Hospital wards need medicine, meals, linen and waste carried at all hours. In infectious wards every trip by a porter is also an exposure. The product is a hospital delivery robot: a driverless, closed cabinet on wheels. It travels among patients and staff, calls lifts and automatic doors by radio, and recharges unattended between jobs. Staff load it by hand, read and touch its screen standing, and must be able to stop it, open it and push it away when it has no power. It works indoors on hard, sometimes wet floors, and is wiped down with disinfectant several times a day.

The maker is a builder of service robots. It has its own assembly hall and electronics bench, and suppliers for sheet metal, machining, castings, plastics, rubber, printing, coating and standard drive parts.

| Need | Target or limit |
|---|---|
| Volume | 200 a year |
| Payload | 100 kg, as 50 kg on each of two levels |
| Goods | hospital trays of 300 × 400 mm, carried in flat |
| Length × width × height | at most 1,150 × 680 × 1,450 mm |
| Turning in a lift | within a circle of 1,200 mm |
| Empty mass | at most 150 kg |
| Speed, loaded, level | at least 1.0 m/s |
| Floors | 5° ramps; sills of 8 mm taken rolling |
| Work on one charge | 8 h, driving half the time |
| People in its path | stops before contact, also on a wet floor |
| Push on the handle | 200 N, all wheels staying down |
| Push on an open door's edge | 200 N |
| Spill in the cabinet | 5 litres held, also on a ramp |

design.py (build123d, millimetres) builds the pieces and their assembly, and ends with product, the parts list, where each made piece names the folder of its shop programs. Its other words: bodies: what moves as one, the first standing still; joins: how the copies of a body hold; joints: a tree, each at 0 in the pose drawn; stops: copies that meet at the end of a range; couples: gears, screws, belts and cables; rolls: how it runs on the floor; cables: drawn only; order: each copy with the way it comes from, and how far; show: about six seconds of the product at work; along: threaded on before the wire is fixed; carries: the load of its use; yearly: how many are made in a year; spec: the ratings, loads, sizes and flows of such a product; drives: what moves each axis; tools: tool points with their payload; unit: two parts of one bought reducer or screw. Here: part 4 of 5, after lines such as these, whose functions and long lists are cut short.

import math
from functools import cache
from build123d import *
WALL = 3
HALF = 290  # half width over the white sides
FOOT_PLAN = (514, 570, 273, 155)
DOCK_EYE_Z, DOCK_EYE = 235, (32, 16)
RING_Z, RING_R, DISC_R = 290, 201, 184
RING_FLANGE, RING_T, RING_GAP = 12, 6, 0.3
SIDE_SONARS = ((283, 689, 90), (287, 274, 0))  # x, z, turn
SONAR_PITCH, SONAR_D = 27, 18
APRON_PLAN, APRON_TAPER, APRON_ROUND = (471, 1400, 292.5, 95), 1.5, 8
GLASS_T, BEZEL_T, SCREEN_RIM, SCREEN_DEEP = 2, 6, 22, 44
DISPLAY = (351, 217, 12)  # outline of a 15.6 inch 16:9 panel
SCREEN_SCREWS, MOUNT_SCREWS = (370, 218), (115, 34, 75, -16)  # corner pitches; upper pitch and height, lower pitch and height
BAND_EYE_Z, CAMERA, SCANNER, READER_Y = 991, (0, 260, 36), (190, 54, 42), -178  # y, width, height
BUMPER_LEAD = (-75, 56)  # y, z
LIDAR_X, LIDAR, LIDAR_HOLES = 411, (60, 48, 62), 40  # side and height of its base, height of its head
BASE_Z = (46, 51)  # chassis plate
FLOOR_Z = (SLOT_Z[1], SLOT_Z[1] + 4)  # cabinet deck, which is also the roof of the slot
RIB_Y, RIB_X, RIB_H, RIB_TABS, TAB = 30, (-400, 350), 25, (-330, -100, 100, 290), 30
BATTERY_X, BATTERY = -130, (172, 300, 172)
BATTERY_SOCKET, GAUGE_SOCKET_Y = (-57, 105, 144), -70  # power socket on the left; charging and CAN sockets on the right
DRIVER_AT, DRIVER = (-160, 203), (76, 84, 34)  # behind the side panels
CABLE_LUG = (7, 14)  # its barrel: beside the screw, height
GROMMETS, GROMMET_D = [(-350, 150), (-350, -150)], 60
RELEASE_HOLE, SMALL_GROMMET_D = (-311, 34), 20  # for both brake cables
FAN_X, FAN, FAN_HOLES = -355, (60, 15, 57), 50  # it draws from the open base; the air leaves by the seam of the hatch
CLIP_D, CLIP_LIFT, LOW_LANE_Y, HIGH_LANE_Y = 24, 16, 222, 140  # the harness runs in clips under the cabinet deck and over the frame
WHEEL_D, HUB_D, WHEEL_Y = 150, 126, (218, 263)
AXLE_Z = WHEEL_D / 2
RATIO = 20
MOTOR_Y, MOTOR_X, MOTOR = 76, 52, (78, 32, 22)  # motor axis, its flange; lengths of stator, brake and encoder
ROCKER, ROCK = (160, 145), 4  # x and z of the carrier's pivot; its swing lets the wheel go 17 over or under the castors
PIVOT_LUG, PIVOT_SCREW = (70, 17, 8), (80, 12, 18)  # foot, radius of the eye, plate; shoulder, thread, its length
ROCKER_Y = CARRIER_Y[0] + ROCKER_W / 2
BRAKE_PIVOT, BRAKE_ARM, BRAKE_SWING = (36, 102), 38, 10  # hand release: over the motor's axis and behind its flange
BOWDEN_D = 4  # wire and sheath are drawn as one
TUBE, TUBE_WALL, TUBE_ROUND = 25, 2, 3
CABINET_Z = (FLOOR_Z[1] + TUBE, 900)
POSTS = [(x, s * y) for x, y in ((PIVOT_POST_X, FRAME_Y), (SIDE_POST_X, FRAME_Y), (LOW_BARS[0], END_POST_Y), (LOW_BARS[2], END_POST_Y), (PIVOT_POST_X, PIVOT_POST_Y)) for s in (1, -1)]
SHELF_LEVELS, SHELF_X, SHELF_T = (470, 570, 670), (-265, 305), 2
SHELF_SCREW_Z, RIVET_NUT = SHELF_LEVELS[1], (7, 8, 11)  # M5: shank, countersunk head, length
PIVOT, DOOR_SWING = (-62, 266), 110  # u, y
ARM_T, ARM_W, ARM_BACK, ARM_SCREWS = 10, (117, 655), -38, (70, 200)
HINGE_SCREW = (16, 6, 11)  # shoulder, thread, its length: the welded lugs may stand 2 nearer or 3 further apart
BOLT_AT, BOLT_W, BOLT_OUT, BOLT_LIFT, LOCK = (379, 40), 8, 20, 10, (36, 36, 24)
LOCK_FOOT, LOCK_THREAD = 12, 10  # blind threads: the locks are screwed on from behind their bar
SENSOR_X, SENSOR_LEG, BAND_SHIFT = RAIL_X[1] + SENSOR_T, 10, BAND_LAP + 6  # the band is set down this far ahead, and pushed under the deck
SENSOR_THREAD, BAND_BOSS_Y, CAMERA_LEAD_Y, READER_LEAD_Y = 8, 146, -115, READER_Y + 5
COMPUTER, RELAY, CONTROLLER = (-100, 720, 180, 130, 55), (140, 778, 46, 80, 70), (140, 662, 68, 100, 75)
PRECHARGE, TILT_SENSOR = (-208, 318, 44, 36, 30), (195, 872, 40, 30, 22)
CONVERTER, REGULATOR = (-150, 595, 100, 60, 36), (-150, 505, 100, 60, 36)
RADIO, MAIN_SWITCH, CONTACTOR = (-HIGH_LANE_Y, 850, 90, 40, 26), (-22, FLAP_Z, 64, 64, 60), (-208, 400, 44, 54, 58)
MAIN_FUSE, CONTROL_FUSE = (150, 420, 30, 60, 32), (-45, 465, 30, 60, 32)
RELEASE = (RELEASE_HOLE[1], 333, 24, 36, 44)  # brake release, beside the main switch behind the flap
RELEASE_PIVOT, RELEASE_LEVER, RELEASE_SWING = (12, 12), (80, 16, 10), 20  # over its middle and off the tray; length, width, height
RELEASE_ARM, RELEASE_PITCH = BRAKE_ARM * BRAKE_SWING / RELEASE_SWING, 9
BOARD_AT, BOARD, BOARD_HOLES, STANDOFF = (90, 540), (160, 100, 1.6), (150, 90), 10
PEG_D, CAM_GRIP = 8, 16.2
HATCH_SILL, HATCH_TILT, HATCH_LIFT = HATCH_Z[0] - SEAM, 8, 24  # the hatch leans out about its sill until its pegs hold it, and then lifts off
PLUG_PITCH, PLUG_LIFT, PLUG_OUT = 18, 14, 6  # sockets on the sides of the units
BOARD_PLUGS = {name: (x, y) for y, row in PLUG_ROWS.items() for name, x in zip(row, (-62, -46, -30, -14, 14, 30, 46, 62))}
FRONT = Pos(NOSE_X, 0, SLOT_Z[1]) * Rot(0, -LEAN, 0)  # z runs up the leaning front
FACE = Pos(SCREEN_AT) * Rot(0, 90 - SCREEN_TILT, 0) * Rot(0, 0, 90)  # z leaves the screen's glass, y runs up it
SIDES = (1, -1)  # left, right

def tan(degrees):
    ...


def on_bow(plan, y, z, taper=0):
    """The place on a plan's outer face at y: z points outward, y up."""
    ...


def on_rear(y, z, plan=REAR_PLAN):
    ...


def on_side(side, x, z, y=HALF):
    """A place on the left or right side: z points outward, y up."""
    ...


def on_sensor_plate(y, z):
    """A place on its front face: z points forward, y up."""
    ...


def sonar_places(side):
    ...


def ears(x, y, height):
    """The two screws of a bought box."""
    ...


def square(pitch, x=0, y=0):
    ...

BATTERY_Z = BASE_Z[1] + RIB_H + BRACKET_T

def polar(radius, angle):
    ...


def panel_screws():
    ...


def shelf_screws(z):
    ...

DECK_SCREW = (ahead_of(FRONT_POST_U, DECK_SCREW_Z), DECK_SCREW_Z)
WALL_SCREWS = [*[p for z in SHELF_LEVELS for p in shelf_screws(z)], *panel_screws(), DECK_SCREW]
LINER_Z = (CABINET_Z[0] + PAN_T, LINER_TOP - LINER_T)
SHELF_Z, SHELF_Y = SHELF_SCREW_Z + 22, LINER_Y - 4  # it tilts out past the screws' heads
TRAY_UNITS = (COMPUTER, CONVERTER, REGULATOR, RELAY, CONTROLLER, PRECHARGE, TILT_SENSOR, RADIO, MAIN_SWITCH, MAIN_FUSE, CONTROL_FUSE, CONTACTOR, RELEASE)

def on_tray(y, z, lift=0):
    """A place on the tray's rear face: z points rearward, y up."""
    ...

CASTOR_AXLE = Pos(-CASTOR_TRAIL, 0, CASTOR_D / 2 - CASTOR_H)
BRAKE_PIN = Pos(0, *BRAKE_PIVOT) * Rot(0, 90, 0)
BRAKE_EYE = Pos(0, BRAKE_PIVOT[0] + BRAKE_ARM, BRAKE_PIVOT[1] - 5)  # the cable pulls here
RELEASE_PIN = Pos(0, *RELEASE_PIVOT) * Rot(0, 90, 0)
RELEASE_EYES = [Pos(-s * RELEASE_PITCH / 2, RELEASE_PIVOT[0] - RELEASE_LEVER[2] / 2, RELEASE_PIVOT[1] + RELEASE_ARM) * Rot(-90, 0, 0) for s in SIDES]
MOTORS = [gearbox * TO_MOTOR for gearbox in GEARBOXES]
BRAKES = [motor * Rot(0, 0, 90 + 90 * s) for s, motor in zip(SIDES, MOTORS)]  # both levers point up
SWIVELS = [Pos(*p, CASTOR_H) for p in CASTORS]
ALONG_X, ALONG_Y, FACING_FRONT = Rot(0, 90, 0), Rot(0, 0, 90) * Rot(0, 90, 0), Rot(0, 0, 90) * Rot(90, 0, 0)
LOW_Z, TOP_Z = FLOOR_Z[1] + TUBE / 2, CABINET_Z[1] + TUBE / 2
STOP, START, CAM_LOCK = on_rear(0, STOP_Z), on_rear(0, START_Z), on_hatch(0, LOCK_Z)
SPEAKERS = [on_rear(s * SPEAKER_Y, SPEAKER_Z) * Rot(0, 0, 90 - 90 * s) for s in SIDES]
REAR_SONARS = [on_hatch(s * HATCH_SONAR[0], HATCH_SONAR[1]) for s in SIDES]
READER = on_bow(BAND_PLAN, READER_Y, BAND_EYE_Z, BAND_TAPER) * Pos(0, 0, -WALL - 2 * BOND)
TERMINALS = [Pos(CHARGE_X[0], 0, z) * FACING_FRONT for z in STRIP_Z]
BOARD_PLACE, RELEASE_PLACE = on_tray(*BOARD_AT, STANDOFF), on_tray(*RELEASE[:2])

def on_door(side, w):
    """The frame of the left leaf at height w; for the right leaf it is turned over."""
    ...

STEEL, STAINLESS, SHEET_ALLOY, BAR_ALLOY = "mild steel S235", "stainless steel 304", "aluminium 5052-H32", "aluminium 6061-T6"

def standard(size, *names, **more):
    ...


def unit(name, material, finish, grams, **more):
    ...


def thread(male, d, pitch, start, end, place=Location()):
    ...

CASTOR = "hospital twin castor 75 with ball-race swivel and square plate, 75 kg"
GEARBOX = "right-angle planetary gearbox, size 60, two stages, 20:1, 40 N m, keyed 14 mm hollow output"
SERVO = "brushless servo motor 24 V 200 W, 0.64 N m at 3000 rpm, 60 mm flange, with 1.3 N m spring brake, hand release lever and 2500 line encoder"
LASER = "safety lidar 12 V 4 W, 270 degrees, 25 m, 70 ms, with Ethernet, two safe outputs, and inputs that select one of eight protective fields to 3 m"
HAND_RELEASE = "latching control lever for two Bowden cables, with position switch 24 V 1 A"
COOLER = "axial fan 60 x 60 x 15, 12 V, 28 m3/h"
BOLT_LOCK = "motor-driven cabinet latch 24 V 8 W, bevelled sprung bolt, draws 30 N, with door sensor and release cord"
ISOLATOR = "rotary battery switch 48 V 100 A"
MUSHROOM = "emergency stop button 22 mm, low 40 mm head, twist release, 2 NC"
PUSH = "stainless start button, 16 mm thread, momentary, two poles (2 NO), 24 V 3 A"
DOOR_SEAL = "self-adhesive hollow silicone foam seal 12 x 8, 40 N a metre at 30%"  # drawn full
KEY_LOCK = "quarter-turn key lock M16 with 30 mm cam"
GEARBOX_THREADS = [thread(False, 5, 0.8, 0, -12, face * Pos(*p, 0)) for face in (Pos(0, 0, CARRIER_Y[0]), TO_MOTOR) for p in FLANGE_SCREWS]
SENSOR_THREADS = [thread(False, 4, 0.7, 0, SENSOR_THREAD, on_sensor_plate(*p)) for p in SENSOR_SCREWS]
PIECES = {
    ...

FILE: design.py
    **standard("ISO4762 M3x8", "Lidar screw"),
    **standard("ISO4762 M4x6", "Unit screw", "Terminal screw"),
    **standard("ISO4762 M4x8", "Stalk screw", "Tray unit screw", "Dock eye screw"),
    **standard("ISO4762 M4x16", "Strip screw", "Long stalk screw"),
    **standard("ISO4762 M4x20", "Fan screw"),
    **standard("ISO4762 M5x10", "Lock screw"),
    **standard("ISO4762 M5x16", "Castor screw", "Motor screw"),
    **standard("ISO4762 M5x30", "Front castor screw"),
    **standard("ISO4762 M5x50", "Gearbox screw"),
    **standard("ISO4762 M8x20", "Frame screw"),
    **standard("ISO7380 M3x6", "Board screw"),
    **standard("ISO7380 M4x6", "Cam screw"),
    **standard("ISO7380 M4x10", "Door screw", "Inner mount screw", "Charging block screw", "Sensor screw", finish="stainless steel"),
    **standard("ISO7380 M4x10", "Sill screw"),
    **standard("ISO7380 M4x12", "Mount screw"),
    **standard("ISO7380 M5x8", "Foot screw", "Leg screw"),
    **standard("ISO7380 M5x10", "Strap screw", "Handle screw"),
    **standard("ISO7380 M5x12", "Block screw", finish="stainless steel"),
    **standard("ISO7380 M5x16", "Tray screw", "Sensor plate screw", "Lid screw", finish="stainless steel"),
    **standard("ISO7380 M5x20", "Shelf screw", "Liner screw", finish="stainless steel"),
    **standard("ISO7380 M5x25", "Shell screw"),
    **standard("ISO7380 M5x40", "Panel screw", "Deck screw", finish="stainless steel"),
    **standard("ISO7380 M6x20", "Wheel screw"),
    **standard("ISO7380 M8x20", "Post screw"),
    **standard("TAPPING 3.5x13", "Screen screw"),
    **standard("ISO10511 M4", "Mount nut"),
    **standard("ISO7040 M5", "Castor nut"),
    **standard("ISO7040 M12", "Pivot nut"),
    **standard("ISO7089 M8", "Hinge shim"),
    **standard("ISO7089 M12", "Pivot washer"),
    **standard("CLINCH M4", "Tray unit nut", "Inner mount nut"),
    **standard("CLINCH M5", "Strap nut"),
    **standard("INSERT M4x6", "Stalk insert", "Charging block insert", "Band insert", "Sill insert"),
    **standard("INSERT M5x8", "Block insert", "Boss insert", "Handle insert"),
    **standard("BEARING 6204", "Bearing outer ring", "Bearing inner ring"),
    "Shaft seal": unit("rotary shaft seal 28 x 40 x 7, type A, nbr", "rubber", "black rubber", 9.9),
    "Wheel key": unit("parallel key DIN6885 A 6 x 6 x 25, steel C45", "steel C45", "bright steel", 6.7),
    "Drive key": unit("parallel key DIN6885 A 5 x 5 x 20, steel C45", "steel C45", "bright steel", 3.7),
    **{name: unit("blind rivet nut M5, small countersunk head, for 2 mm walls", "mild steel", "zinc steel", 2, threads=[thread(False, 5, 0.8, -4, -RIVET_NUT[2])]) for name in ("Shelf nut", "Tray nut", "Shell nut", "Lock bar nut")},
    "Liner washer": unit("large or penny washer M5, 25 x 1.5, stainless", STAINLESS, "stainless steel", 5.5),  # bedded in silicone sealant, which isn't drawn
    "Lid nut": unit("closed-end blind rivet nut M5, flat head, stainless", STAINLESS, "stainless steel", 3.3, threads=[thread(False, 5, 0.8, -7, -15)]),
    "Pivot bush": unit("flanged composite bush 16 x 18 x 17, flange 24", "mild steel strip with sintered bronze and PTFE lining", "tin-plated steel", 8.3),
    "Pivot screw": unit("shoulder screw 16 x 80, M12, ISO 7379, 12.9", "alloy steel 42CrMo4", "blackened steel", 170, threads=[thread(True, PIVOT_SCREW[1], 1.75, -2, -PIVOT_SCREW[2])]),
    "Hinge bush": unit("flanged plain bush 8 x 10 x 10, flange 15, plastic", "filled pa6 with solid lubricant", "dark grey plastic", 0.55),
    "Hinge pin": unit("shoulder screw 8 x 16, M6, ISO 7379, 12.9", "alloy steel 42CrMo4", "blackened steel", 14, threads=[thread(True, HINGE_SCREW[1], 1, -2, -HINGE_SCREW[2])]),
    "Stop pin": unit("slotted spring pin ISO 8752 6 x 18, heavy duty", "spring steel", "blackened steel", 2.3),
    "Cable lug": unit("angled ring terminal 2.5 mm2, M4", "copper", "tin", 1.4),
    "Cable clip": unit("self-adhesive cable clip, releasable, for bundles to 24 mm", "pa6", "white plastic", 3.4),
    "Standoff": unit("brass board pillar M3 x 10 with 6 mm stud", "brass", "brass", 2.2, threads=[thread(True, 3, 0.5, 0, -6), thread(False, 3, 0.5, STANDOFF, STANDOFF - 6)]),
    "Panel grommet": unit("cover-peg grommet 12 x 8 for 2 mm sheet", "rubber", "black rubber", 1, flexible=True),
    "Harness grommet": unit("rubber grommet for a 60 mm hole, 60 x 54, 4 mm panel", "rubber", "black rubber", 8, flexible=True),
    "Small grommet": unit("rubber grommet for a 20 mm hole, 20 x 16, 4 mm panel", "rubber", "black rubber", 2, flexible=True),
    "Castor mount": unit(CASTOR, "zinc steel", "zinc steel", 116),
    "Castor hood": unit(CASTOR, "pa6", "black plastic", 67),
    "Castor wheel": unit(CASTOR, "pa6", "black plastic", 51),
    "Gearbox case": unit(GEARBOX, "aluminium", "aluminium", 950, threads=GEARBOX_THREADS),
    "Gearbox output": unit(GEARBOX, "steel", "bright steel", 550),
    "Gearbox input": unit(GEARBOX, "steel", "bright steel", 200),
    "Motor stator": unit(SERVO, "steel", "black paint", 750),
    "Motor rotor": unit(SERVO, "steel", "bright steel", 300),
    "Motor brake": unit(SERVO, "steel", "zinc steel", 400),
    "Brake lever": unit(SERVO, "steel", "zinc steel", 15),
    "Release body": unit(HAND_RELEASE, "zinc die-cast", "zinc steel", 140),
    "Release lever": unit(HAND_RELEASE, "aluminium", "red paint", 38),
    "Motor encoder": unit(SERVO, "pa6", "black plastic", 80),
    "Battery": unit("LiFePO4 battery pack 25.6 V 60 Ah, 60 A, with two folding handles, protection board, thermistor, shunt and charge gauge on CAN, and fused, switched 20 A charging port", "steel", "#27508f paint", 14500),
    "Battery pad": unit("self-adhesive EPDM sponge pad 40 x 25 x 10", "EPDM foam", "black rubber", 1.5),
    "Servo driver": unit("servo driver 24 V (18 to 36), 15 A, 30 A peak, CAN, with quick-stop input, safe torque off, a through socket for encoder and Hall signals, and separate supplies for logic and brake output", "aluminium", "black paint", 320),
    "Contactor": unit("DC contactor 60 A, coil 24 V 3 W, with mirror contact", "pa6", "grey plastic", 220),
    "Main fuse": unit("fuse holder with 40 A fuse, 58 V", "pa6", "black plastic", 70),
    "Control fuse": unit("fuse holder with 10 A fuse, 58 V", "pa6", "black plastic", 70),
    "Main switch": unit(ISOLATOR, "pa6", "black plastic", 200),
    "Main switch knob": unit(ISOLATOR, "pa6", "red plastic", 22),
    "Computer": unit("fanless navigation computer 12 V 30 W, with two CAN ports, Ethernet, USB and audio amplifier", "aluminium", "#4a4e55 paint", 1500),
    "Converter": unit("DC-DC converter 24 V (18 to 36) to 12 V 100 W, fused", "aluminium", "aluminium", 300),
    "Regulator": unit("buck-boost DC-DC converter 24 V (18 to 36) to 24 V 100 W, fused", "aluminium", "aluminium", 300),
    "Safety relay": unit("safety relay 24 V 3 W, two channels, for stop button, safety edges and lever switch, with monitored reset, instant contacts and contacts delayed by 1 s", "pa6", "yellow plastic", 240),
    "Safety controller": unit("programmable safety controller 24 V 5 W, 15 ms, with speed monitor for two encoders, 12 safe inputs, 12 safe outputs of 2 A, timers and CAN", "pa6", "yellow plastic", 420),
    "Tilt sensor": unit("two-channel inclination sensor 24 V 1 W, gyro-compensated, 0.3 degrees, with safe switching outputs", "aluminium", "black paint", 60),
    "Precharge relay": unit("precharge module: relay with coil 24 V 0.5 W, in line with a 22 ohm 25 W resistor and its thermal fuse", "aluminium", "aluminium", 70),
    "Radio": unit("Wi-Fi and lift radio module 12 V 4 W, with two aerials", "aluminium", "black paint", 160),
    "Fan frame": unit(COOLER, "pbt, glass-filled", "black plastic", 24.4),
    "Fan rotor": unit(COOLER, "pbt, glass-filled", "dark grey plastic", 16.8),
    "Fan guard": unit("stamped steel finger guard, 60 mm", "mild steel", "zinc steel", 13),
    "Lidar base": unit(LASER, "aluminium", "#1c1d20 paint", 170, threads=[thread(False, 3, 0.5, 0, 8, Pos(*p, 0)) for p in square(LIDAR_HOLES)]),
    "Lidar head": unit(LASER, "PC", "#47102c plastic", 80),
    "Door lock": unit(BOLT_LOCK, "zinc steel", "zinc steel", 170, threads=[thread(False, 5, 0.8, 0, LOCK_THREAD, Pos(b, a)) for a, b in ears(0, 0, LOCK[1])]),
    "Lock bolt": unit(BOLT_LOCK, "stainless steel", "stainless steel", 13),
    "Door gasket": unit(DOOR_SEAL, "silicone foam", "grey rubber", 48),
    "Seam gasket": unit(DOOR_SEAL, "silicone foam", "grey rubber", 14),
    "Lid gasket": unit("self-adhesive closed-cell silicone foam strip 8 x 1.5", "silicone foam", "grey rubber", 5),
    "Head light": unit("flexible blue LED panel 24 V 8 W", "PET", "white plastic", 120),
    "Tail light": unit("flexible blue LED panel 24 V 4 W", "PET", "white plastic", 45),
    "Ring light": unit("blue LED ring 400 mm, 24 V 6 W", "aluminium", "white plastic", 110),
    "Front bumper": unit("pressure-sensitive safety edge 30 x 16, 24 V, self-adhesive", "rubber EPDM", "black rubber", 230),
    "Rear bumper": unit("pressure-sensitive safety edge 24 x 10, 24 V, self-adhesive", "rubber EPDM", "black rubber", 130),
    "Twin sonar": unit("twin ultrasonic range sensor 5 V 0.1 W, bus type", "ABS", "#c9cacd plastic", 18),
    "Rear sonar": unit("ultrasonic range sensor 18 mm, 5 V 0.1 W, bus type", "ABS", "#b4b6b9 plastic", 12),
    "Speaker": unit("loudspeaker 80 x 28, 4 ohm, 5 W", "zinc steel", "black paint", 150),
    "Depth camera": unit("depth camera 5 V 3 W, USB, with curved window; one head looks ahead, one 55 degrees down", "PC", "#101114 plastic", 320, threads=SENSOR_THREADS[:2]),
    "Code scanner": unit("code scanner module 5 V 1 W, USB", "ABS", "#c9cacd plastic", 60, threads=SENSOR_THREADS[2:]),
    "Card reader": unit("RFID card reader module 5 V 0.5 W, USB", "ABS", "black plastic", 20),
    "Dock eye": unit("infrared docking sensor 5 V 0.1 W", "PC", "#101114 plastic", 10),
    "Display": unit("15.6 inch touch display with screen computer, 12 V 15 W", "glass", "#14161b plastic", 1300),
    "Stop button body": unit(MUSHROOM, "pa6", "black plastic", 14, threads=[thread(True, 22, 1.5, -13, -0.5)]),
    "Stop button head": unit(MUSHROOM, "pa6", "#b01820 plastic", 14),
    "Stop button nut": unit(MUSHROOM, "pa6", "grey plastic", 4, threads=[thread(False, 22, 1.5, 0, 6)]),
    "Stop button contacts": unit(MUSHROOM, "pa6", "grey plastic", 28),
    "Start button body": unit(PUSH, STAINLESS, "stainless steel", 13.7, threads=[thread(True, 16, 1, 0, -15)]),
    "Start button": unit(PUSH, STAINLESS, "stainless steel", 2.3),
    "Start button nut": unit(PUSH, "nickel brass", "nickel", 2.4, threads=[thread(False, 16, 1, 0, 3)]),
    "Cam lock barrel": unit(KEY_LOCK, "zinc die-cast", "chrome", 11.6, threads=[thread(True, 16, 1, 0, -16)]),
    "Cam lock plug": unit(KEY_LOCK, "zinc die-cast", "chrome", 10, threads=[thread(False, 4, 0.7, -CAM_GRIP - 1.9, 5.5 - CAM_GRIP)]),
    "Cam lock cam": unit(KEY_LOCK, "zinc steel", "zinc steel", 6),
    "Cam lock nut": unit(KEY_LOCK, "zinc steel", "zinc steel", 2.2, threads=[thread(False, 16, 1, 0, 2.5)]),
}

# ---- Bodies, joints and joins
HANDS = list(zip((1, 2), ("left", "right"), SIDES))
CORNERS = list(enumerate(("front left", "front right", "rear left", "rear right"), 1))


def some(name, *numbers):
    return [f"{name}-{k}" for k in numbers]


def lot(name, count, which=1):
    """The first, second, ... lot of so many copies."""
    return some(name, *range((which - 1) * count + 1, which * count + 1))


def each(k, *names):
    return [f"{name}-{k}" for name in names]


def point(place, z=0):
    return [round(v, 3) for v in (place * Pos(0, 0, z)).position]


def way(place, sign=1):
    return [round(sign * v, 6) for v in Plane(place).z_dir]


def joint(name, kind, on, at, axis, **more):
    return {"name": name, "type": kind, "on": on, "moves": name, "at": at, "axis": axis, **more}


def joined(how, first, others):
    return [[other, first, how] for other in others]


def paired(how, firsts, seconds):
    return [[a, b, how] for a, b in zip(firsts, seconds)]


ON_CHASSIS = [*lot("Chassis rib", 2), *lot("Castor bridge", 2), *lot("Pivot lug", 4), "Charging bracket-1"]
LOWER_BARS = [*lot("Cross bar", 3), "Pivot bar-1"]
HATCH_PARTS = [*lot("Hatch peg", 2), "Flap frame-1", *lot("Rear sonar", 2)]
HATCH_SEATS, HATCH_HINGE = [*lot("Hatch socket", 2), *lot("Hatch stop", 2)], {"at": point(on_rear(0, HATCH_SILL)), "axis": [0, -1, 0]}
BODIES = {
    "frame": ["Chassis plate-1"],
    "hatch": ["Hatch-1", *HATCH_PARTS, *each(1, "Flap", "Cam lock barrel", "Cam lock nut")],
    "hatch lock": each(1, "Cam lock plug", "Cam lock cam", "Cam screw"),
    "stop button": ["Stop button head-1"],
    "start button": ["Start button-1"],
    "main switch": ["Main switch knob-1"],
    "brake release": ["Release lever-1"],
    "fan": ["Fan rotor-1"],
}
JOINTS = [
    joint("hatch", "hinge", "frame", **HATCH_HINGE, range=[0, HATCH_TILT], lifts_off=True, holds_by="hand"),  # its lock is drawn open
    joint("hatch lock", "hinge", "hatch", point(CAM_LOCK), way(CAM_LOCK), range=[0, 90], holds_by=each(1, "Cam lock barrel", "Cam lock plug")),
    joint("stop button", "slide", "frame", point(STOP), way(STOP, -1), range=[0, 5]),  # it latches, and a twist frees it
    joint("start button", "slide", "frame", point(START), way(START, -1), range=[0, 2.5]),
    joint("main switch", "hinge", "frame", point(on_tray(*MAIN_SWITCH[:2], MAIN_SWITCH[4])), [-1, 0, 0], range=[0, 90], holds_by=each(1, "Main switch", "Main switch knob")),
    joint("brake release", "hinge", "frame", point(RELEASE_PLACE * RELEASE_PIN), [0, 1, 0], range=[0, RELEASE_SWING], holds_by=each(1, "Release body", "Release lever")),
    joint("fan", "hinge", "frame", [FAN_X, 0, FLOOR_Z[1] + 8], [0, 0, 1]),
]
JOINS = [  # The screws of chassis, drives and doors also get medium thread locker, which isn't listed
    *joined("weld", "Chassis plate-1", ON_CHASSIS),  # MIG, stitched
    *joined("weld", "Battery tray-1", lot("Chassis rib", 2)),
    *joined("weld", "Stalk bar-1", each(1, "Stalk core", "Deck bearer")),
    ["Deck bearer-1", "Cross bar-4", "weld"],
    *joined("weld", "Cabinet floor-1", each(1, "Left wall", "Right wall", "Back wall", "Door frame")),  # TIG in a fixture, all round; seams ground and edges deburred
    *joined("weld", "Cabinet roof-1", each(1, "Left wall", "Right wall", "Back wall", "Door frame")),
    *joined("weld", "Back wall-1", each(1, "Left wall", "Right wall")),
    *joined("weld", "Door frame-1", each(1, "Left wall", "Right wall")),  # an unbroken inside fillet from floor to roof, on a copper chill; the pan is tried with water
    *paired("weld", lot("Tray stop", 3), each(1, "Cabinet floor", "Floor lid", "Shelf")),
    *joined("weld", "Slot nose-1", lot("Slot wall", 2)),
    *joined("glue", "Cabinet deck-1", [*lot("Slot wall", 2), *lot("Cable clip", 4)]),
    *paired("glue", lot("Cable clip", 4, 2), 2 * ["Cross bar-4"] + 2 * ["Stalk bar-1"]),
    *joined("glue", "Deck bearer-1", lot("Deck rest", 2)),
    # Rivet nuts are set with a puller, which folds a collar behind the wall; the collar isn't drawn
    *joined("crimp", "Lock bar-1", lot("Lock bar nut", 4)),
    *joined("crimp", "Cabinet floor-1", lot("Lid nut", 6)),
    *[join for k in (1, 2) for join in joined("crimp", f"Rear upright-{k}", lot("Tray nut", 3, k)) + joined("crimp", f"Middle upright-{k}", lot("Shell nut", 2, k))],
    *paired("crimp", lot("Shelf nut", 12), [f"{name} upright-{k}" for k in (1, 2) for _ in SHELF_LEVELS for name in ("Middle", "Front")]),
    *paired("glue", each(1, "Door gasket", "Seam gasket", "Lid gasket"), each(1, "Door frame", "Right door inner", "Floor lid")),
    *joined("snap", "Cabinet deck-1", [*lot("Harness grommet", 2), "Small grommet-1"]),
    *joined("snap", "Sensor plate-1", ["Small grommet-2"]),
    *[["Shelf-1", rail, "rests"] for rail in each(1, "Left shelf rail", "Right shelf rail")],
    *joined("glue", "Chassis plate-1", lot("Bump ring", 4)),
    *joined("glue", "Battery strap-1", lot("Battery pad", 2)),
    # Blocks, bosses and lenses are bonded with methacrylate; lights, sonars, card reader, speakers and display sit on tape that peels off
    *joined("glue", "Apron-1", [*each(1, "Head lens", "Head light", "Front bumper"), *lot("Cover block", 4, 2)]),
    *joined("glue", "Rear shell-1", [*each(1, "Tail lens", "Tail light", "Rear bumper", "Lock keeper"), *lot("Cover block", 4), *lot("Shell boss", 4), *lot("Speaker ring", 2), *HATCH_SEATS]),
    *paired("glue", lot("Speaker", 2), lot("Speaker ring", 2)),
    *joined("glue", "Hatch-1", HATCH_PARTS),
    ["Flap-1", "Flap frame-1", "snap"],
    *joined("glue", "Deck-1", [*each(1, "Collar", "Handle"), *lot("Deck boss", 2)]),
    ["Collar-1", "Handle-1", "glue"],
    *joined("glue", "Sensor band-1", ["Card reader-1", *lot("Band boss", 2)]),
    *joined("glue", "Bezel-1", ["Display-1", *lot("Screen boss", 4)]),
    # The knurled inserts are melted in, and the sheet flows into the groove of each clinch nut
    *paired("press", lot("Block insert", 8), lot("Cover block", 8)),
    *paired("press", lot("Boss insert", 8), lot("Panel boss", 6) + lot("Deck boss", 2)),
    *joined("press", "Handle-1", lot("Handle insert", 2)),
    *joined("press", "Charging block-1", lot("Charging block insert", 2)),
    *joined("press", "Stalk front-1", lot("Stalk insert", 2)),
    *paired("press", lot("Band insert", 2), lot("Band boss", 2)),
    *paired("press", lot("Sill insert", 2), lot("Sill block", 2)),
    *joined("press", "Electronics tray-1", lot("Tray unit nut", 2 * len(TRAY_UNITS))),
    *joined("press", "Cabinet deck-1", lot("Strap nut", 2)),
    *joined("press", "Screen mount-1", lot("Inner mount nut", 2)),
    # Bushes, spring pins and shaft seals are sold oversize, and drawn as fitted
    *paired("press", lot("Hinge bush", 4), lot("Hinge arm", 4)),
    *paired("press", lot("Stop pin", 4), lot("Hinge arm", 4)),
]
STOPS = [
    {"joint": "hatch", "at": 0, "between": each(1, "Hatch", "Hatch stop")},
    {"joint": "hatch", "at": HATCH_TILT, "between": each(1, "Hatch peg", "Hatch socket")},
]
for k, hand, s in HANDS:
    carrier, wheel, leaf, inner = f"{hand} suspension", f"{hand} wheel", f"{hand.title()} door-1", f"{hand.title()} door inner-1"
    rocker, castor = f"{hand.title()} wheel carrier-1", [f"Castor mount-{k}", *lot("Front castor screw", 4, k), *lot("Castor nut", 4, k)]
    BODIES |= {
        carrier: [rocker, *castor, *each(k, "Shaft seal", "Gearbox case", "Motor stator", "Motor brake", "Motor encoder"),
                  *lot("Bearing outer ring", 2, k), *lot("Pivot bush", 2, k), *lot("Gearbox screw", 4, k), *lot("Motor screw", 4, k)],
        f"{hand} brake lever": [f"Brake lever-{k}"],
        wheel: [*each(k, "Axle", "Seal sleeve", "Wheel key", "Drive key", "Wheel hub", "Tyre", "End plate", "Wheel screw", "Gearbox output"), *lot("Bearing inner ring", 2, k)],
        f"{hand} rotor": [*each(k, "Motor rotor", "Gearbox input"), f"Drive key-{k + 2}"],
        f"{hand} door": [leaf, inner, *lot("Hinge arm", 2, k), *lot("Hinge bush", 2, k), f"Hinge shim-{k}", *lot("Stop pin", 2, k), *lot("Door screw", 4, k), *["Seam gasket-1"] * (s < 0)],
        f"{hand} bolt": [f"Lock bolt-{k}"],
    }
    JOINTS += [
        joint(carrier, "hinge", "frame", point(on_side(s, *ROCKER, ROCKER_Y)), [0, 1, 0], range=[-ROCK, ROCK]),
        joint(f"{hand} brake lever", "hinge", carrier, point(BRAKES[k - 1] * BRAKE_PIN), [0, -1, 0], range=[0, BRAKE_SWING]),
        joint(wheel, "hinge", carrier, [0, s * sum(WHEEL_Y) / 2, AXLE_Z], [0, 1, 0]),
        joint(f"{hand} rotor", "hinge", carrier, point(MOTORS[k - 1]), [1, 0, 0]),
        joint(f"{hand} bolt", "slide", "frame", [BOLT_AT[0], s * BOLT_AT[1], CABINET_Z[1]], [0, 0, 1], range=[0, BOLT_LIFT]),
        joint(f"{hand} door", "hinge", "frame", point(on_door(s, ARM_W[0]) * Pos(*PIVOT, 0)), way(FRONT, s), range=[0, DOOR_SWING], after={f"{hand} bolt": BOLT_LIFT}, holds_by="hand"),
    ]
    STOPS += [
        {"joint": carrier, "at": -ROCK, "between": [rocker, f"Bump ring-{2 * k - 1}"]},
        {"joint": carrier, "at": ROCK, "between": [rocker, f"Bump ring-{2 * k}"]},
        {"joint": f"{hand} door", "at": 0, "between": [inner, "Door gasket-1"]},
        {"joint": f"{hand} door", "at": DOOR_SWING, "between": each(2 * k - 1, "Stop pin", "Hinge lug")},  # the axis leans, so the leaf's weight keeps it there
    ]
    uprights = each(k, "Rear upright", "Middle upright", "Front upright")
    JOINS += [
        *joined("press", rocker, [*lot("Pivot bush", 2, k), f"Shaft seal-{k}"]),
        *joined("press", f"Axle-{k}", lot("Bearing inner ring", 2, k)),
        [f"Tyre-{k}", f"Wheel hub-{k}", "overmould"],
        *joined("weld", f"Lower rail-{k}", uprights + LOWER_BARS),  # MIG, in a fixture
        *joined("weld", f"Upper rail-{k}", uprights + ["Cross bar-4", "Stalk bar-1", "Lock bar-1"]),
        *joined("weld", f"Front upright-{k}", lot("Hinge lug", 2, k) + lot("Frame sleeve", 4, k)[1:]),
        *joined("weld", f"Middle upright-{k}", lot("Frame sleeve", 4, k)[:1]),
        *joined("snap", f"Lower rail-{k}", lot("Panel grommet", 2, k)),
        *joined("glue", leaf, [inner, *lot("Hinge arm", 2, k)]),
        *joined("glue", f"{hand.title()} panel-1", [*each(k, "Light ring", "Sill block"), *lot("Twin sonar", 3, k), *lot("Panel boss", 3, k), *lot("Panel peg", 2, k)]),
        *joined("glue", f"Light ring-{k}", each(k, "Disc", "Ring light")),
    ]
for (k, corner), bearer in zip(CORNERS, ("left suspension", "right suspension", "frame", "frame")):
    BODIES[f"{corner} swivel"] = [f"Castor hood-{k}"]
    JOINTS.append(joint(f"{corner} swivel", "hinge", bearer, point(SWIVELS[k - 1]), [0, 0, 1]))
    for n, copy in enumerate(lot("Castor wheel", 2, k), 1):
        BODIES[f"{corner} castor {n}"] = [copy]
        JOINTS.append(joint(f"{corner} castor {n}", "hinge", f"{corner} swivel", point(SWIVELS[k - 1] * CASTOR_AXLE), [0, 1, 0]))

# ---- Order of assembly
ABOVE, BELOW, AHEAD, BEHIND = [0, 0, 1], [0, 0, -1], [1, 0, 0], [-1, 0, 0]


def put(names, side=None, travel=40):
    step = {"put": [names] if isinstance(names, str) else names}
    return step | {"from": side, "travel": travel} if side else step


def led(names, *moves):
    return put(names) | {"path": list(moves)}


def group(name, *steps):
    return {"group": name, "steps": list(steps)}


def castor_steps(k, screws):
    return [
        put([*each(k, "Castor mount", "Castor hood"), *lot("Castor wheel", 2, k)], BELOW, 80),
        *[put(lot("Castor nut", 4, k)[n - 1 :: 2], [0, s, 0], 30) for n, _, s in HANDS],
        put(screws, ABOVE),
    ]


def drive_steps(k, hand, s):
    outside, inside = [0, s, 0], [0, -s, 0]
    return [
        group(f"{hand} axle", put(f"Axle-{k}"), put(each(2 * k - 1, "Bearing outer ring", "Bearing inner ring"), inside, 50), put(each(2 * k, "Bearing outer ring", "Bearing inner ring"), outside, 70), put(f"Drive key-{k}", ABOVE, 10)),
        group(f"{hand} tyre", put(f"Wheel hub-{k}"), put(f"Tyre-{k}", outside, 60)),
        group(f"{hand} motor", put(each(k, "Motor stator", "Motor rotor", "Motor brake", "Brake lever", "Motor encoder")), put(f"Drive key-{k + 2}", [0, 0, -s], 10)),
        group(
            f"{hand} drive",
            put(f"{hand.title()} wheel carrier-1"),
            put(f"Pivot bush-{2 * k - 1}", outside),
            put(f"Pivot bush-{2 * k}", inside),
            put(f"@{hand} axle", inside, 100),
            put(f"Shaft seal-{k}", outside, 50),
            put(f"Seal sleeve-{k}", outside, 50),
            put(each(k, "Gearbox case", "Gearbox output", "Gearbox input"), inside),
            put(lot("Gearbox screw", 4, k), outside, 70),
            put(f"@{hand} motor", AHEAD),
            put(lot("Motor screw", 4, k), AHEAD, 25),
            put(f"Wheel key-{k}", ABOVE, 10),
            put(f"@{hand} tyre", outside),
            put(f"End plate-{k}", outside),
            put(f"Wheel screw-{k}", outside),
            *castor_steps(k, lot("Front castor screw", 4, k)),
        ),
        put(f"@{hand} drive", ABOVE, 200),
        put(f"Pivot screw-{k}", outside, 110),
        put(f"Pivot washer-{k}", inside, 25),
        put(f"Pivot nut-{k}", inside, 25),
    ]


def door_steps(k, hand, s):
    up, down, out, back = way(FRONT), way(FRONT, -1), way(FRONT * ALONG_X), way(FRONT * ALONG_X, -1)
    low, high = 2 * k - 1, 2 * k
    return [
        group(
            f"{hand} leaf",
            put(f"{hand.title()} door inner-1"),
            put(lot("Hinge arm", 2, k), out, 100),
            put(lot("Door screw", 4, k), back),
            put(f"Hinge bush-{low}", down, 15),
            put(f"Hinge bush-{high}", up, 15),
            put(f"{hand.title()} door-1", out, 100),  # bonded in a jig
            *[put("Seam gasket-1", [0, 1, 0])] * (s < 0),
        ),
        put(f"@{hand} leaf", out, 150),
        put(f"Hinge shim-{k}", [0, s, 0], 30),
        put(each(low, "Hinge pin", "Stop pin"), up, 30),
        put(each(high, "Hinge pin", "Stop pin"), down, 30),
    ]


DOORS_OPEN = {"aside": {copy: [300, s * 300, 0] for _, hand, s in HANDS for copy in BODIES[f"{hand} door"]}}  # the leaves are swung open


def washers_at(k, screws):
    return [copy for copy, p in zip(lot("Liner washer", len(WALL_SCREWS), k), WALL_SCREWS) if p in screws]


def through_doorway(screws, s):
    return led(screws, [0, -s * 150, 0], [0, 0, -40], [550, 0, 0]) | DOORS_OPEN


def panel_steps(k, hand, s):
    outside, inside = [0, s, 0], [0, -s, 0]
    return [
        group(
            f"{hand} side",
            put(f"{hand.title()} panel-1"),
            put([f"Light ring-{k}", *lot("Panel boss", 3, k), *lot("Panel peg", 2, k)], inside),
            put([f"Ring light-{k}", *lot("Boss insert", 3, k)], inside),
            put(f"Disc-{k}", outside),
            *[put(copy, way(place, -1), 20) for copy, place in zip(lot("Twin sonar", 3, k), sonar_places(s))],
            put(f"Sill block-{k}", BEHIND),
            put(f"Sill insert-{k}", BELOW),
        ),
        put(f"@{hand} side", outside, 320),
        through_doorway(washers_at(k, panel_screws()), s),
        through_doorway(lot("Panel screw", 3, k), s),
        put(f"Sill screw-{k}", BELOW, 20),
    ]

THROUGH_FLOOR = ([0, 0, 260], [700, 0, 0])
ORDER = [
    put("Chassis plate-1"),
    put(ON_CHASSIS, ABOVE),
    put("Battery tray-1", ABOVE),
    *[step for k in (1, 2) for step in castor_steps(k + 2, lot("Castor screw", 4, k))],
    put([*lot("Servo driver", 2), *lot("Bump ring", 4)], ABOVE),
    put(lot("Unit screw", 4), ABOVE),
    *[step for hand in HANDS for step in drive_steps(*hand)],
    group(
        "contacts",
        put("Charging block-1"),
        put(lot("Charging block insert", 2), AHEAD),
        put(lot("Charging strip", 2), BEHIND),
        put([*lot("Strip screw", 4), *lot("Cable lug", 2)], AHEAD),
        put(lot("Terminal screw", 2), AHEAD),
    ),
    put("@contacts", BEHIND),
    put(lot("Charging block screw", 2), AHEAD),
    put(lot("Post", len(POSTS)), ABOVE),
    put(lot("Post screw", len(POSTS)), BELOW),
    group("slot", put("Slot nose-1"), *[put(f"Slot wall-{k}", [0, s, 0]) for k, _, s in HANDS]),
    group(
        "cabinet deck",
        put("Cabinet deck-1"),
        put([*lot("Strap nut", 2), *lot("Cable clip", 4)], BELOW),
        put([*lot("Harness grommet", 2), "Small grommet-1", "Dock eye-1"], ABOVE),
        put(lot("Dock eye screw", 2), ABOVE),
        put("@slot", BELOW),
    ),
    put("@cabinet deck", ABOVE, 200),
    put(each(1, "Fan frame", "Fan rotor"), ABOVE),
    put("Fan guard-1", ABOVE),
    put(lot("Fan screw", 4), ABOVE),
    group(
        "upper frame",
        put("Lower rail-1"),
        put(LOWER_BARS, [0, -1, 0]),
        put("Lower rail-2", [0, -1, 0]),
        put([*lot("Rear upright", 2), *lot("Middle upright", 2), *lot("Front upright", 2)], ABOVE),
        put(lot("Hinge lug", 4), AHEAD),
        put(lot("Upper rail", 2), ABOVE),
        put(["Cross bar-4", "Stalk bar-1", "Lock bar-1"], ABOVE),
        put("Deck bearer-1", ABOVE),
        put("Stalk core-1", ABOVE),
        *[put(lot("Frame sleeve", 4, k), [0, s, 0]) for k, _, s in HANDS],
        put(lot("Tray nut", 6), BEHIND),
        put(lot("Lock bar nut", 4), AHEAD),
        *[put([*lot("Shell nut", 2, k), *lot("Shelf nut", 6, 3 - k), *lot("Panel grommet", 2, k)], [0, s, 0]) for k, _, s in HANDS],
        put([*lot("Deck rest", 2), *lot("Cable clip", 4, 2)], ABOVE),
    ),
    put("@upper frame", ABOVE),
    *[led(lot("Frame screw", len(POSTS))[k - 1 :: 2], [0, 0, 50], [-50, 0, 0], [0, s * 250, 0]) for k, _, s in HANDS],
    group(
        "liner",
        put("Cabinet floor-1"),
        put(each(1, "Left wall", "Right wall", "Tray stop"), ABOVE),
        put("Back wall-1", BEHIND),
        put("Cabinet roof-1", ABOVE),
        put("Door frame-1", AHEAD),
        put("Door gasket-1", AHEAD),
    ),
    put("@liner", AHEAD, 750),
    *[led(each(k, "Middle packer", "Front packer"), [-40, 0, 0], [0, s * 100, 0]) for k, _, s in HANDS],
    led(lot("Lid nut", 6), *THROUGH_FLOOR),
    *[led(f"{hand.title()} shelf rail-1", [0, -s * 100, 0], [700, 0, 0]) for _, hand, s in HANDS],
    *[led(washers_at(k, shelf_screws(z)), [0, -s * 100, 0], [700, 0, 0]) for k, _, s in HANDS for z in SHELF_LEVELS],
    *[led([*lot("Shelf screw", 2, k), *lot("Liner screw", 4, k)], [0, -s * 100, 0], [700, 0, 0]) for k, _, s in HANDS],
    group(
        "electronics",
        put("Electronics tray-1"),
        put(lot("Tray unit nut", 2 * len(TRAY_UNITS)), AHEAD),
        put([*each(1, "Computer", "Converter", "Regulator", "Radio", "Main fuse", "Control fuse"), *lot("Standoff", 6)], BEHIND),
        put(each(1, "Safety relay", "Safety controller", "Tilt sensor", "Contactor", "Precharge relay"), BEHIND),
        put(each(1, "Main switch", "Main switch knob"), BEHIND),
        put(each(1, "Release body", "Release lever"), BEHIND),
        put(["Interface board-1", *lot("Tray unit screw", 2 * len(TRAY_UNITS))], BEHIND),
        put(lot("Board screw", 6), BEHIND),
    ),
    put("@electronics", BEHIND, 150),
    put(lot("Tray screw", 6), BEHIND),
    led("Battery-1", *THROUGH_FLOOR),
    group("strap", put("Battery strap-1"), put(lot("Battery pad", 2), BELOW)),
    led("@strap", *THROUGH_FLOOR),
    led(lot("Strap screw", 2), *THROUGH_FLOOR),
    group("lid", put("Floor lid-1"), put("Tray stop-2", ABOVE), put("Lid gasket-1", BELOW)),
    led("@lid", *THROUGH_FLOOR),
    led(lot("Lid screw", 6), *THROUGH_FLOOR),
    group("shelf", put("Shelf-1"), put("Tray stop-3", ABOVE)),
    led("@shelf", [0, -36, 0], [0, 0, -100], [700, 0, 0]) | {"turn": {"at": [0, SHELF_Y, SHELF_Z + 22], "axis": BEHIND, "angle": 35}},  # tilted through the doorway
    group("lidar", put("Lidar bracket-1"), put(each(1, "Lidar base", "Lidar head"), ABOVE), put(lot("Lidar screw", 4), BELOW)),
    put("@lidar", AHEAD, 100),
    put(lot("Foot screw", 2), ABOVE),
    *[step for hand in HANDS[::-1] for step in door_steps(*hand)],
    *[put(each(k, "Door lock", "Lock bolt"), ABOVE) for k in (1, 2)],
    put(lot("Lock screw", 4), BEHIND),
    group(
        "shell",
        put("Rear shell-1"),
        put(each(1, "Tail lens", "Rear bumper"), BEHIND),
        put(["Tail light-1", "Lock keeper-1", *lot("Cover block", 4), *lot("Shell boss", 4), *lot("Speaker ring", 2), *HATCH_SEATS], AHEAD),
        put(lot("Block insert", 4), BELOW),
        put(lot("Speaker", 2), AHEAD),
        put(each(1, "Stop button body", "Stop button head"), BEHIND),
        put(each(1, "Start button body", "Start button"), BEHIND),
        put(each(1, "Stop button nut", "Start button nut"), AHEAD),
        put("Stop button contacts-1", AHEAD),
    ),
    put("@shell", BEHIND, 650),
    put(lot("Block screw", 4), BELOW),
    *[put(lot("Shell screw", 2, k), [0, s, 0]) for k, _, s in HANDS],
    *[step for hand in HANDS for step in panel_steps(*hand)],
    group(
        "apron",
        put("Apron-1"),
        put("Head lens-1", AHEAD, 260),
        put(["Head light-1", *lot("Cover block", 4, 2)], BEHIND),
        put(lot("Block insert", 4, 2), BELOW),
        put("Front bumper-1", AHEAD),
    ),
    put("@apron", AHEAD, 400),
    put(lot("Block screw", 4, 2), BELOW),
    group(
        "top",
        put("Deck-1"),
        put(["Handle-1", *lot("Deck boss", 2)], BELOW, 120),
        put("Collar-1", BELOW, 160),
        put(lot("Handle insert", 2), BELOW),
        *[put(f"Boss insert-{k + 6}", [0, -s, 0]) for k, _, s in HANDS],
    ),
    put("@top", ABOVE, 300),
    *[through_doorway(names, s) for k, _, s in HANDS for names in (washers_at(k, [DECK_SCREW]), f"Deck screw-{k}")],
    led(lot("Handle screw", 2), [0, 0, -283], [-150, 0, 0]),
    group("band", put("Sensor band-1"), put(["Card reader-1", *lot("Band boss", 2)], BEHIND, 60), put(lot("Band insert", 2), BEHIND)),
    group("sensors", put("Sensor plate-1"), put("Small grommet-2", BEHIND), put(each(1, "Depth camera", "Code scanner"), AHEAD), put("@band", AHEAD, 250), put(lot("Sensor screw", 6), BEHIND)),
    led("@sensors", [BAND_SHIFT, 0, 0], [0, 0, 130], [250, 0, 0]),
    put(lot("Sensor plate screw", 4), AHEAD, 20) | DOORS_OPEN,
    group("mount", put("Screen mount-1"), put(lot("Inner mount nut", 2), way(FACE, -1), 10)),
    put("@mount", AHEAD),
    put(lot("Leg screw", 4), AHEAD),
    group("stalk", put("Stalk front-1"), put(lot("Stalk insert", 2), BEHIND)),
    put("@stalk", AHEAD, 120),
    put("Stalk back-1", BEHIND, 120),
    put([*lot("Stalk screw", 4), *lot("Long stalk screw", 2)], BEHIND),
    put("Screen back-1", way(FACE)),
    put(lot("Mount screw", 2), way(FACE, -1), 20),
    put([*lot("Inner mount screw", 2), *lot("Mount nut", 2)], way(FACE)),
    group("screen", put("Bezel-1"), put("Display-1", way(FACE)), put(lot("Screen boss", 4), way(FACE, -1))),
    put("@screen", way(FACE)),
    put(lot("Screen screw", 4), way(FACE, -1), 20),
    group(
        "rear hatch",
        put("Hatch-1"),
        put([*lot("Hatch peg", 2), "Flap frame-1"], AHEAD),
        *[put(copy, way(place)) for copy, place in zip(lot("Rear sonar", 2), REAR_SONARS)],
        put(each(1, "Cam lock barrel", "Cam lock plug"), BEHIND),
        put("Cam lock nut-1", AHEAD),
        put("Cam lock cam-1", AHEAD),
        put("Cam screw-1", AHEAD),
    ),
    led("@rear hatch", [0, 0, HATCH_LIFT], [-200, 0, 0]) | {"turn": HATCH_HINGE | {"angle": HATCH_TILT}},
    put("Flap-1", BEHIND),
]

# ---- Harness. Every lead is a sheathed cable that holds all the cores of its unit.
# The leads to what sits in a cover have a plug and a service loop beside it, which aren't drawn
POWER, SIGNAL, SAFETY, DATA = "#b3261e rubber", "black rubber", "#d9b310 rubber", "#2a5db0 rubber"


def lead(d, finish, *corners, bend=4):
    """A cable through corners, rounded to so many diameters; a corner that isn't on the frame names its body last."""
    points, bodies = [Vector(*c[:3]) for c in corners], [c[3] if len(c) > 3 else "frame" for c in corners]
    through = []
    for k, (a, b) in enumerate(zip(points, points[1:])):
        along, cut = (b - a).normalized(), min(bend * d, (b - a).length / (1 if k in (0, len(points) - 2) else 2))
        ends = [(bodies[k], a + along * cut * (k > 0)), (bodies[k + 1], b - along * cut * (k < len(points) - 2))]
        if (ends[0][1] - ends[1][1]).length < 2:
            ends = ends[:1] if k == 0 else ends[1:]
        through += [[body, [round(v, 1) for v in p], [round(v, 3) for v in along]] for body, p in ends]
    return {"d": d, "finish": finish, "through": through}


def from_side(box, side, row, out=30):
    """Out of a socket on the left or right of a unit on the tray; rows count from its middle."""
    return [point(on_tray(box[0] + side * (box[2] / 2 + PLUG_OUT + run), box[1] + row * PLUG_PITCH, PLUG_LIFT)) for run in (0, out)]


def from_driver(side, edge, row, z):
    """Up out of a socket at the outer or inner edge of a driver's lid; rows count forward."""
    x, y = DRIVER_AT[0] + row * PLUG_PITCH, side * (DRIVER_AT[1] + edge * (DRIVER[0] / 2 - 7))
    return [(x, y, BASE_Z[1] + DRIVER[2] + PLUG_OUT), (x, y, z)]


def between_drivers(row, z):
    left, right = (from_driver(s, -1, row, z) for s in SIDES)
    return [*left, (-238, *left[1][1:]), (-238, *right[1][1:]), *into(right)]


def from_board(plug, x):
    start = point(BOARD_PLACE * Pos(*BOARD_PLUGS[plug], BOARD[2]))
    return [start, (x, *start[1:])]


def from_back(place, deep, out=18):
    return [point(place, -deep), point(place, -deep - out)]


def down_grommet(side, lane, top, bottom):
    x, y = GROMMETS[0][0] + 13 * lane[0], side * (GROMMETS[0][1] + 13 * lane[1])
    return [(x, y, top), (x, y, bottom)]


def board_to_base(plug, side, lane, z):
    start = from_board(plug, GROMMETS[0][0] + 13 * lane[0])
    return [*start, (*start[1][:2], 455), *down_grommet(side, lane, 410, z)]


def low_lane(side, out, up, start, end):
    """Through the clips under the cabinet deck, so far outside and above their middle."""
    return [(x, side * (LOW_LANE_Y + out), FLOOR_Z[0] - CLIP_LIFT + up) for x in (start, end)]


def high_lane(side, out, up, start, end):
    return [(x, side * (HIGH_LANE_Y + out), CABINET_Z[1] + TUBE + CLIP_LIFT + up) for x in (start, end)]


def into(corners):
    return corners[::-1]


def on(body, corners):
    return [(*c, body) for c in corners]


def side_leads(k, hand, s):
    tail, carrier, upper, lower, sill = MOTOR_X + sum(MOTOR), f"{hand} suspension", *sonar_places(s)
    (ring_x, ring_z), lock_top = polar((RING_R + DISC_R) / 2, 215), TOP_Z + LOCK[2] / 2
    lever, brake, (x, y), under = RELEASE_PLACE * RELEASE_EYES[k - 1], BRAKES[k - 1] * BRAKE_EYE, RELEASE_HOLE, BASE_Z[1] + RIB_H / 2
    return [
        lead(8, POWER, *on(carrier, [(x, s * (MOTOR_Y - 10), AXLE_Z) for x in (tail, tail + 42)]), (tail + 42, s * (MOTOR_Y - 10), 208), *low_lane(s, -4.2, -5.5, 140, -70), *into(from_driver(s, -1, 1.5, 208))),
        lead(5, SIGNAL, *on(carrier, [(x, s * (MOTOR_Y + 10), AXLE_Z) for x in (tail, tail + 50)]), (tail + 50, s * (MOTOR_Y + 10), 208), *low_lane(s, 4.2, -5.5, 150, -80), *into(from_driver(s, 1, 1.5, 208))),
        # brake release: a Bowden cable, between the ribs under the battery
        lead(BOWDEN_D, SIGNAL, (*point(lever), "brake release"), point(lever, -45), *[(x, y + s * RELEASE_PITCH / 2, z) for z in (262, 170)],
             (x, s * 12, under), (20, s * 12, under), (20, s * 30, point(brake)[2]), (*point(brake, -80), carrier), (*point(brake), f"{hand} brake lever"), bend=12),
        lead(3, SIGNAL, *board_to_base(f"{hand} ring", s, (-1, 1), RING_Z + ring_z), (ring_x, s * 235, RING_Z + ring_z), (ring_x, s * (HALF - RING_T - 3), RING_Z + ring_z)),
        lead(3, SIGNAL, *board_to_base(f"{hand} sonars", s, (0, 1), 212), *low_lane(s, 6, 5, -270, 150), (165, s * 272, 212), (165, s * 272, SIDE_SONARS[1][1]),
             (225, s * 281, SIDE_SONARS[1][1]), point(lower * Pos(s * (SONAR_PITCH / 2 + 11), 0, -9))),
        lead(3, SIGNAL, *from_back(lower, 14.5), *into(from_back(upper, 14.5))),
        lead(3, SIGNAL, point(lower * Pos(0, -11, -9)), point(lower * Pos(0, -26, -9)), (375, s * 272, 248), *into(from_back(sill * Pos(0, -4, 0), 14.5, 30))),
        lead(3, SIGNAL, (BOLT_AT[0] - 15, s * BOLT_AT[1], lock_top + 1.5), (300, s * BOLT_AT[1], 936), *high_lane(s, 0, -7, 170, -350), (-378, 105 + 15 * s, 780), *into(from_board(f"{hand} lock", -385 + 5 * s))),
        # release cord: it opens the door from behind the locked hatch, without power
        lead(2.5, POWER, (BOLT_AT[0] - 15, s * (BOLT_AT[1] + 10), lock_top + 1.3), (305, s * (BOLT_AT[1] + 10), 936), *high_lane(s, 6, -5, 175, -335), (-335, s * 245, 900), *into(from_back(on_tray(s * 245, 815), 0, -37))),
    ]


def harness():
    socket_x, socket_y, socket_z = Vector(BATTERY_X, 0, BATTERY_Z) + BATTERY_SOCKET
    screen, tail = FACE * Pos(0, MOUNT_SCREWS[3], 0), on_rear(150, 118, FOOT_PLAN)
    edges = on_bow(APRON_PLAN, *BUMPER_LEAD, APRON_TAPER), on_rear(*BUMPER_LEAD, FOOT_PLAN)
    return [
        # battery, fuse, main switch, contactor, drivers: 2 x 6 mm2
        lead(9, POWER, (socket_x, socket_y, socket_z), (-222, socket_y, socket_z), (-275, 155, 165), *into(down_grommet(1, (1, -1), 290, 165)), (-312, 207, 375), *into(from_side(MAIN_FUSE, 1, 1, 36))),
        lead(9, POWER, *from_side(MAIN_FUSE, -1, -1), *into(from_side(MAIN_SWITCH, 1, 1))),
        lead(9, POWER, *from_side(MAIN_SWITCH, -1, -1, 40), *into(from_side(CONTACTOR, 1, -1))),
        lead(9, POWER, *from_side(CONTACTOR, 1, 0, 43), *down_grommet(-1, (1, -1), 320, 160), *into(from_driver(-1, 1, -1.5, 160))),
        lead(8, POWER, *between_drivers(0.5, 185)),
        # charging strips: 2.5 mm2
        *[lead(4, colour, *[(x, s * 8 - socket_y, socket_z) for x in (socket_x, s * 4 - 228)], (s * 4 - 246, s * 8 - 58, socket_z), (-400, s * 8 - 40, 140), *into(from_back(lug * Pos(CABLE_LUG[0], 0, 0), -CABLE_LUG[1], -40))) for s, lug, colour in zip(SIDES, TERMINALS, (SIGNAL, POWER))],
        # supplies behind the hatch: 2 x 1 mm2 after the control fuse
        lead(9, POWER, *from_side(MAIN_SWITCH, -1, 1, 44), *into(from_side(CONTROL_FUSE, -1, -1, 38))),
        lead(5, POWER, *from_side(CONTROL_FUSE, -1, 0, 166), *into(from_side(REGULATOR, -1, 0, 26))),
        lead(5, POWER, *from_side(CONTROL_FUSE, 1, 1, 22), *into(from_side(CONVERTER, 1, -1, 92))),
        lead(5, POWER, *from_side(REGULATOR, 1, 0, 20), (-332, -20, 540), (-332, 152, 540), *into(from_board("supply", -340))),
        lead(5, POWER, *from_side(REGULATOR, 1, 1, 20), (-326, -30, 555), (-326, 206, 555), (-326, 207, 720), *into(from_side(RELAY, 1, -0.5, 38))),
        lead(5, POWER, *from_side(CONVERTER, -1, 1, 22), *into(from_side(COMPUTER, -1, -2.5, 26))),
        lead(3, SIGNAL, *from_side(CONVERTER, 1, 1, 20), (FAN_X, -74, 440), (FAN_X, -74, FLOOR_Z[1] + 8), (FAN_X, -FAN[0] / 2, FLOOR_Z[1] + 8)),
        # safety relay: stop button, both edges, lever switch and reset; its state to the board; its contacts and the supply to the controller
        lead(4, SAFETY, *from_back(STOP * Pos(-5, 0, 0), 47, 30), (-312, 70, 845), *into(from_side(RELAY, -1, 1.5, 41))),
        lead(3, SAFETY, *from_side(RELAY, -1, -0.5, 38), (-378, 26, 625), *down_grommet(-1, (0, 0), 430, 205), *low_lane(-1, -6, 5, -265, 60), (260, BUMPER_LEAD[0], 227), (260, *BUMPER_LEAD), point(edges[0])),
        lead(3, SAFETY, *from_side(RELAY, -1, 0.5, 46), (-384, 20, 630), *down_grommet(-1, (-1, -1), 450, 140), (-420, -105, 140), (-440, *BUMPER_LEAD), point(edges[1])),
        lead(3, SAFETY, *from_side(RELEASE, 1, -0.5, 25), (-375, 110, 345), (-375, 180, 440), (-350, 212, 560), (-340, 218, 730), *into(from_side(RELAY, 1, 0.5, 46))),
        lead(3, SAFETY, *from_back(START * Pos(-3, 0, 0), 26, 18), (-390, 150, 300), (-385, 185, 400), (-358, 222, 560), (-348, 226, 740), *into(from_side(RELAY, 1, 1.5, 54))),
        lead(4, SAFETY, *from_board("relay", -330), (-330, 152, 602), (-330, 90, 602), (-330, 90, 715), *into(from_side(RELAY, -1, -1.5, 21))),
        lead(5, SAFETY, *from_side(RELAY, 1, -1.5, 31), *into(from_side(CONTROLLER, 1, 2, 20))),
        # safety controller: the lidar's outputs and its field selection, both wheels' encoders, tilt
        lead(4, SAFETY, (LIDAR_X - LIDAR[0] / 2, 15, 135), (300, 15, 135), (235, 30, 222), *low_lane(1, 0, 3, 140, -270), *into(down_grommet(1, (1, 1), 280, 205)), (-340, 226, 420), (-335, 220, 600), *into(from_side(CONTROLLER, 1, 0, 40))),
        lead(3, SAFETY, (LIDAR_X - LIDAR[0] / 2, 22, 135), (304, 22, 135), (240, 35, 224), *low_lane(1, 0, 8, 155, -262), *into(down_grommet(1, (1, 0), 290, 212)), (-334, 216, 420), (-335, 212, 590), *into(from_side(CONTROLLER, 1, -1, 32))),
        lead(4, SAFETY, *from_driver(1, 1, 0.5, 180), (-260, 170, 180), *into(down_grommet(1, (-1, -1), 300, 170)), (-382, 135, 340), (-382, 192, 450), (-342, 198, 570), *into(from_side(CONTROLLER, 1, -2, 18))),
        lead(4, SAFETY, *from_driver(-1, 1, 0.5, 198), (-270, -200, 198), *into(down_grommet(-1, (1, 0), 340, 198)), (-372, -120, 420), (-370, 20, 570), (-345, 62, 650), *into(from_side(CONTROLLER, -1, 1, 38))),
        lead(3, SAFETY, *from_side(TILT_SENSOR, 1, 0, 13), *into(from_side(CONTROLLER, 1, 1, 54))),
        # its outputs: coil and mirror contact; precharge; quick stop, torque off and brake supply, with the drivers' logic supply
        lead(4, SAFETY, *from_side(CONTROLLER, -1, -2, 20), (-356, 60, 605), (-338, -100, 440), *into(from_side(CONTACTOR, 1, 1, 40))),
        lead(3, SAFETY, *from_side(CONTROLLER, -1, 0, 32), (-340, 48, 620), (-354, -108, 440), (-326, -160, 360), *into(from_side(PRECHARGE, 1, 0.5, 20))),
        lead(3, POWER, *from_side(PRECHARGE, -1, 0.5, 14), *into(from_side(CONTACTOR, -1, -1, 14))),  # across the contactor's two main terminals
        lead(5, SAFETY, *from_side(CONTROLLER, -1, -1, 26), (-372, 52, 620), *down_grommet(-1, (0, -1), 440, 190), (-325, -185, 190), *into(from_driver(-1, 1, -0.5, 172))),
        lead(5, SAFETY, *between_drivers(-0.5, 160)),
        # CAN
        lead(4, DATA, *from_side(COMPUTER, 1, -2.5, 25), (-340, 30, 620), (-340, 104, 620), *into(from_board("computer", -340))),
        lead(4, DATA, *board_to_base("drives", 1, (0, -1), 140), *into(from_driver(1, 1, -1.5, 140))),
        lead(4, DATA, *between_drivers(-1.5, 135)),
        lead(4, DATA, *from_side(COMPUTER, 1, -1.5), *into(from_side(CONTROLLER, -1, 2))),
        # the battery's charge gauge, on the computer's second CAN port
        lead(4, DATA, *[(x, GAUGE_SOCKET_Y, socket_z) for x in (socket_x, -232)], (-240, GAUGE_SOCKET_Y, 198), (-290, GAUGE_SOCKET_Y, 180), (-380, -125, 180), *into(down_grommet(-1, (-1, 0), 280, 195)), (-365, -244, 345), (-345, -240, 660), *into(from_side(COMPUTER, -1, -0.5, 40))),
        # lidar, radio, camera, readers, screen and speakers
        lead(5, DATA, (LIDAR_X - LIDAR[0] / 2, -15, 135), (300, -15, 135), (235, -30, 222), *low_lane(-1, 0, 3, 140, -270), *into(down_grommet(-1, (1, 1), 280, 205)), (-340, -248, 320), (-335, -244, 560), *into(from_side(COMPUTER, -1, -1.5, 40))),
        lead(4, DATA, *from_side(RADIO, -1, 0, 21), (-335, -210, 810), *into(from_side(COMPUTER, -1, 2.5, 14))),
        lead(4, DATA, *from_back(on_sensor_plate(CAMERA_LEAD_Y, BAND_EYE_Z), 0, 40), *high_lane(-1, 0, 7, 170, -348), (-348, -242, 830), *into(from_side(COMPUTER, -1, 1.5, 46))),
        lead(3, DATA, *from_back(READER, 10, 55), *high_lane(-1, 6, 3, 170, -342), (-342, -249, 840), *into(from_side(COMPUTER, -1, 0.5, 53))),
        lead(3, DATA, *from_back(on_sensor_plate(SCANNER[0], BAND_EYE_Z), 0, 40), *high_lane(1, -5, 2, 170, -320), (-320, 40, 860), *into(from_side(COMPUTER, 1, 1.5, 44))),
        lead(6, DATA, *from_back(screen, GLASS_T + DISPLAY[2], 74), (108, 0, 965), (20, 0, 965), *high_lane(-1, -6, 0, -150, -338), (-338, 22, 880), *into(from_side(COMPUTER, 1, 2.5, 26))),
        lead(3, SIGNAL, *from_back(SPEAKERS[0], 43), (-350, 50, 790), *into(from_side(COMPUTER, 1, 0.5, 54))),
        lead(3, SIGNAL, *from_back(SPEAKERS[1], 43), (-370, 30, 770), *into(from_side(COMPUTER, 1, -0.5, 34))),
        # lights and small sensors
        lead(3, SIGNAL, *board_to_base("head light", 1, (0, 0), 206), *low_lane(1, -6, 5, -268, 40), (200, 216, 225), (200, 245, 135), (255, 245, 125), (255, APRON_PLAN[2] - 255 * tan(APRON_TAPER) - WALL - 3, 125)),
        lead(3, SIGNAL, *board_to_base("tail light", 1, (-1, 0), 125), *into(from_back(tail, WALL + 3, 30))),
        lead(3, SIGNAL, point(on_rear(10, DOCK_EYE_Z + DOCK_EYE[1] / 2), -12), (-433, 22, 265), (-395, 75, 300), (-395, 70, 520), *into(from_board("dock eye", -395))),
        lead(3, SIGNAL, *from_back(START * Pos(3, 0, 0), 26, 28), (-390, 62, 310), (-390, 55, 520), *into(from_board("start", -390))),
        lead(3, SIGNAL, *on("hatch", from_back(REAR_SONARS[1], 20, 14) + into(from_back(REAR_SONARS[0] * Pos(0, 4, 0), 20, 14)))),
        lead(3, SIGNAL, *on("hatch", from_back(REAR_SONARS[0] * Pos(0, -4, 0), 20, 14)), (-400, 130, 460), (-400, 90, 460), *into(from_board("rear sonars", -400))),
        *[cable for hand in HANDS for cable in side_leads(*hand)],
    ]


def both(what, value):
    return {f"{hand} {what}": value for _, hand, _ in HANDS}


product = {
    "name": "Hospital delivery robot",
    "yearly": 200,
    "pieces": PIECES,
    "bodies": BODIES,
    "joins": JOINS,
    "joints": JOINTS,
    "stops": STOPS,
    "couples": [
        *[{"follows": f"{hand} rotor", "drive": f"{hand} wheel", "ratio": s * RATIO, "between": each(k, "Gearbox input", "Gearbox output"), "unit": True} for k, hand, s in HANDS],
        *[{"follows": f"{hand} brake lever", "drive": "brake release", "ratio": RELEASE_ARM / BRAKE_ARM, "cable": True} for _, hand, _ in HANDS],
    ],
    # 0.64 N m x 20 x 0.9 = 11.5 N m; 3000 rpm / 20 = 900 degrees a second, or 1.18 m/s.
    # Loaded (233 kg), each wheel needs 6.1 N m to gain 0.5 m/s2 on the level, 9.1 N m on a 5 degree ramp, and 11.4 N m for a quick stop.
    # Each tyre bears 250 N empty and 415 N loaded, a front castor 205 and 375 N, a rear one 198 and 358 N; driving forward adds to the tyres' share.
    # Empty, 195 N m hold the body down about the rockers' pivots; 200 N on the handle give 179. The rear castors keep 103 N in a skid with 50 kg at the shelf's front.
    # Loaded, it climbs the ramp at a grip of 0.3; the tyres can slow it by 2.1 m/s2 at a grip of 0.6, and by 1.15 at 0.3.
    # The gasket presses each leaf on its bolt with 16 N, so the bolt draws with 12 N.
    "drives": [
        *[{"joint": f"{hand} wheel", "by": each(k, "Motor stator", "Motor rotor"), "rated": 11.5, "peak": 25, "speed": 900, "brake": True} for k, hand, _ in HANDS],
        *[{"joint": f"{hand} bolt", "by": each(k, "Door lock", "Lock bolt"), "rated": 30, "peak": 30, "speed": 35} for k, hand, _ in HANDS],
    ],
    "tools": [{"on": copy, "at": [0, 0, z], "payload_kg": 50} for copy, z in (("Cabinet floor-1", LINER_Z[0]), ("Shelf-1", SHELF_Z + SHELF_T))],
    "carries": [{"on": [copy], "newtons": 490} for copy in ("Cabinet floor-1", "Shelf-1")],
    "rolls": {
        "along": [1, 0, 0],
        "wheels": [[f"{hand} wheel", f"Tyre-{k}"] for k, hand, _ in HANDS] + [[f"{corner} castor {n}", f"Castor wheel-{2 * k - 2 + n}"] for k, corner in CORNERS for n in (1, 2)],
    },
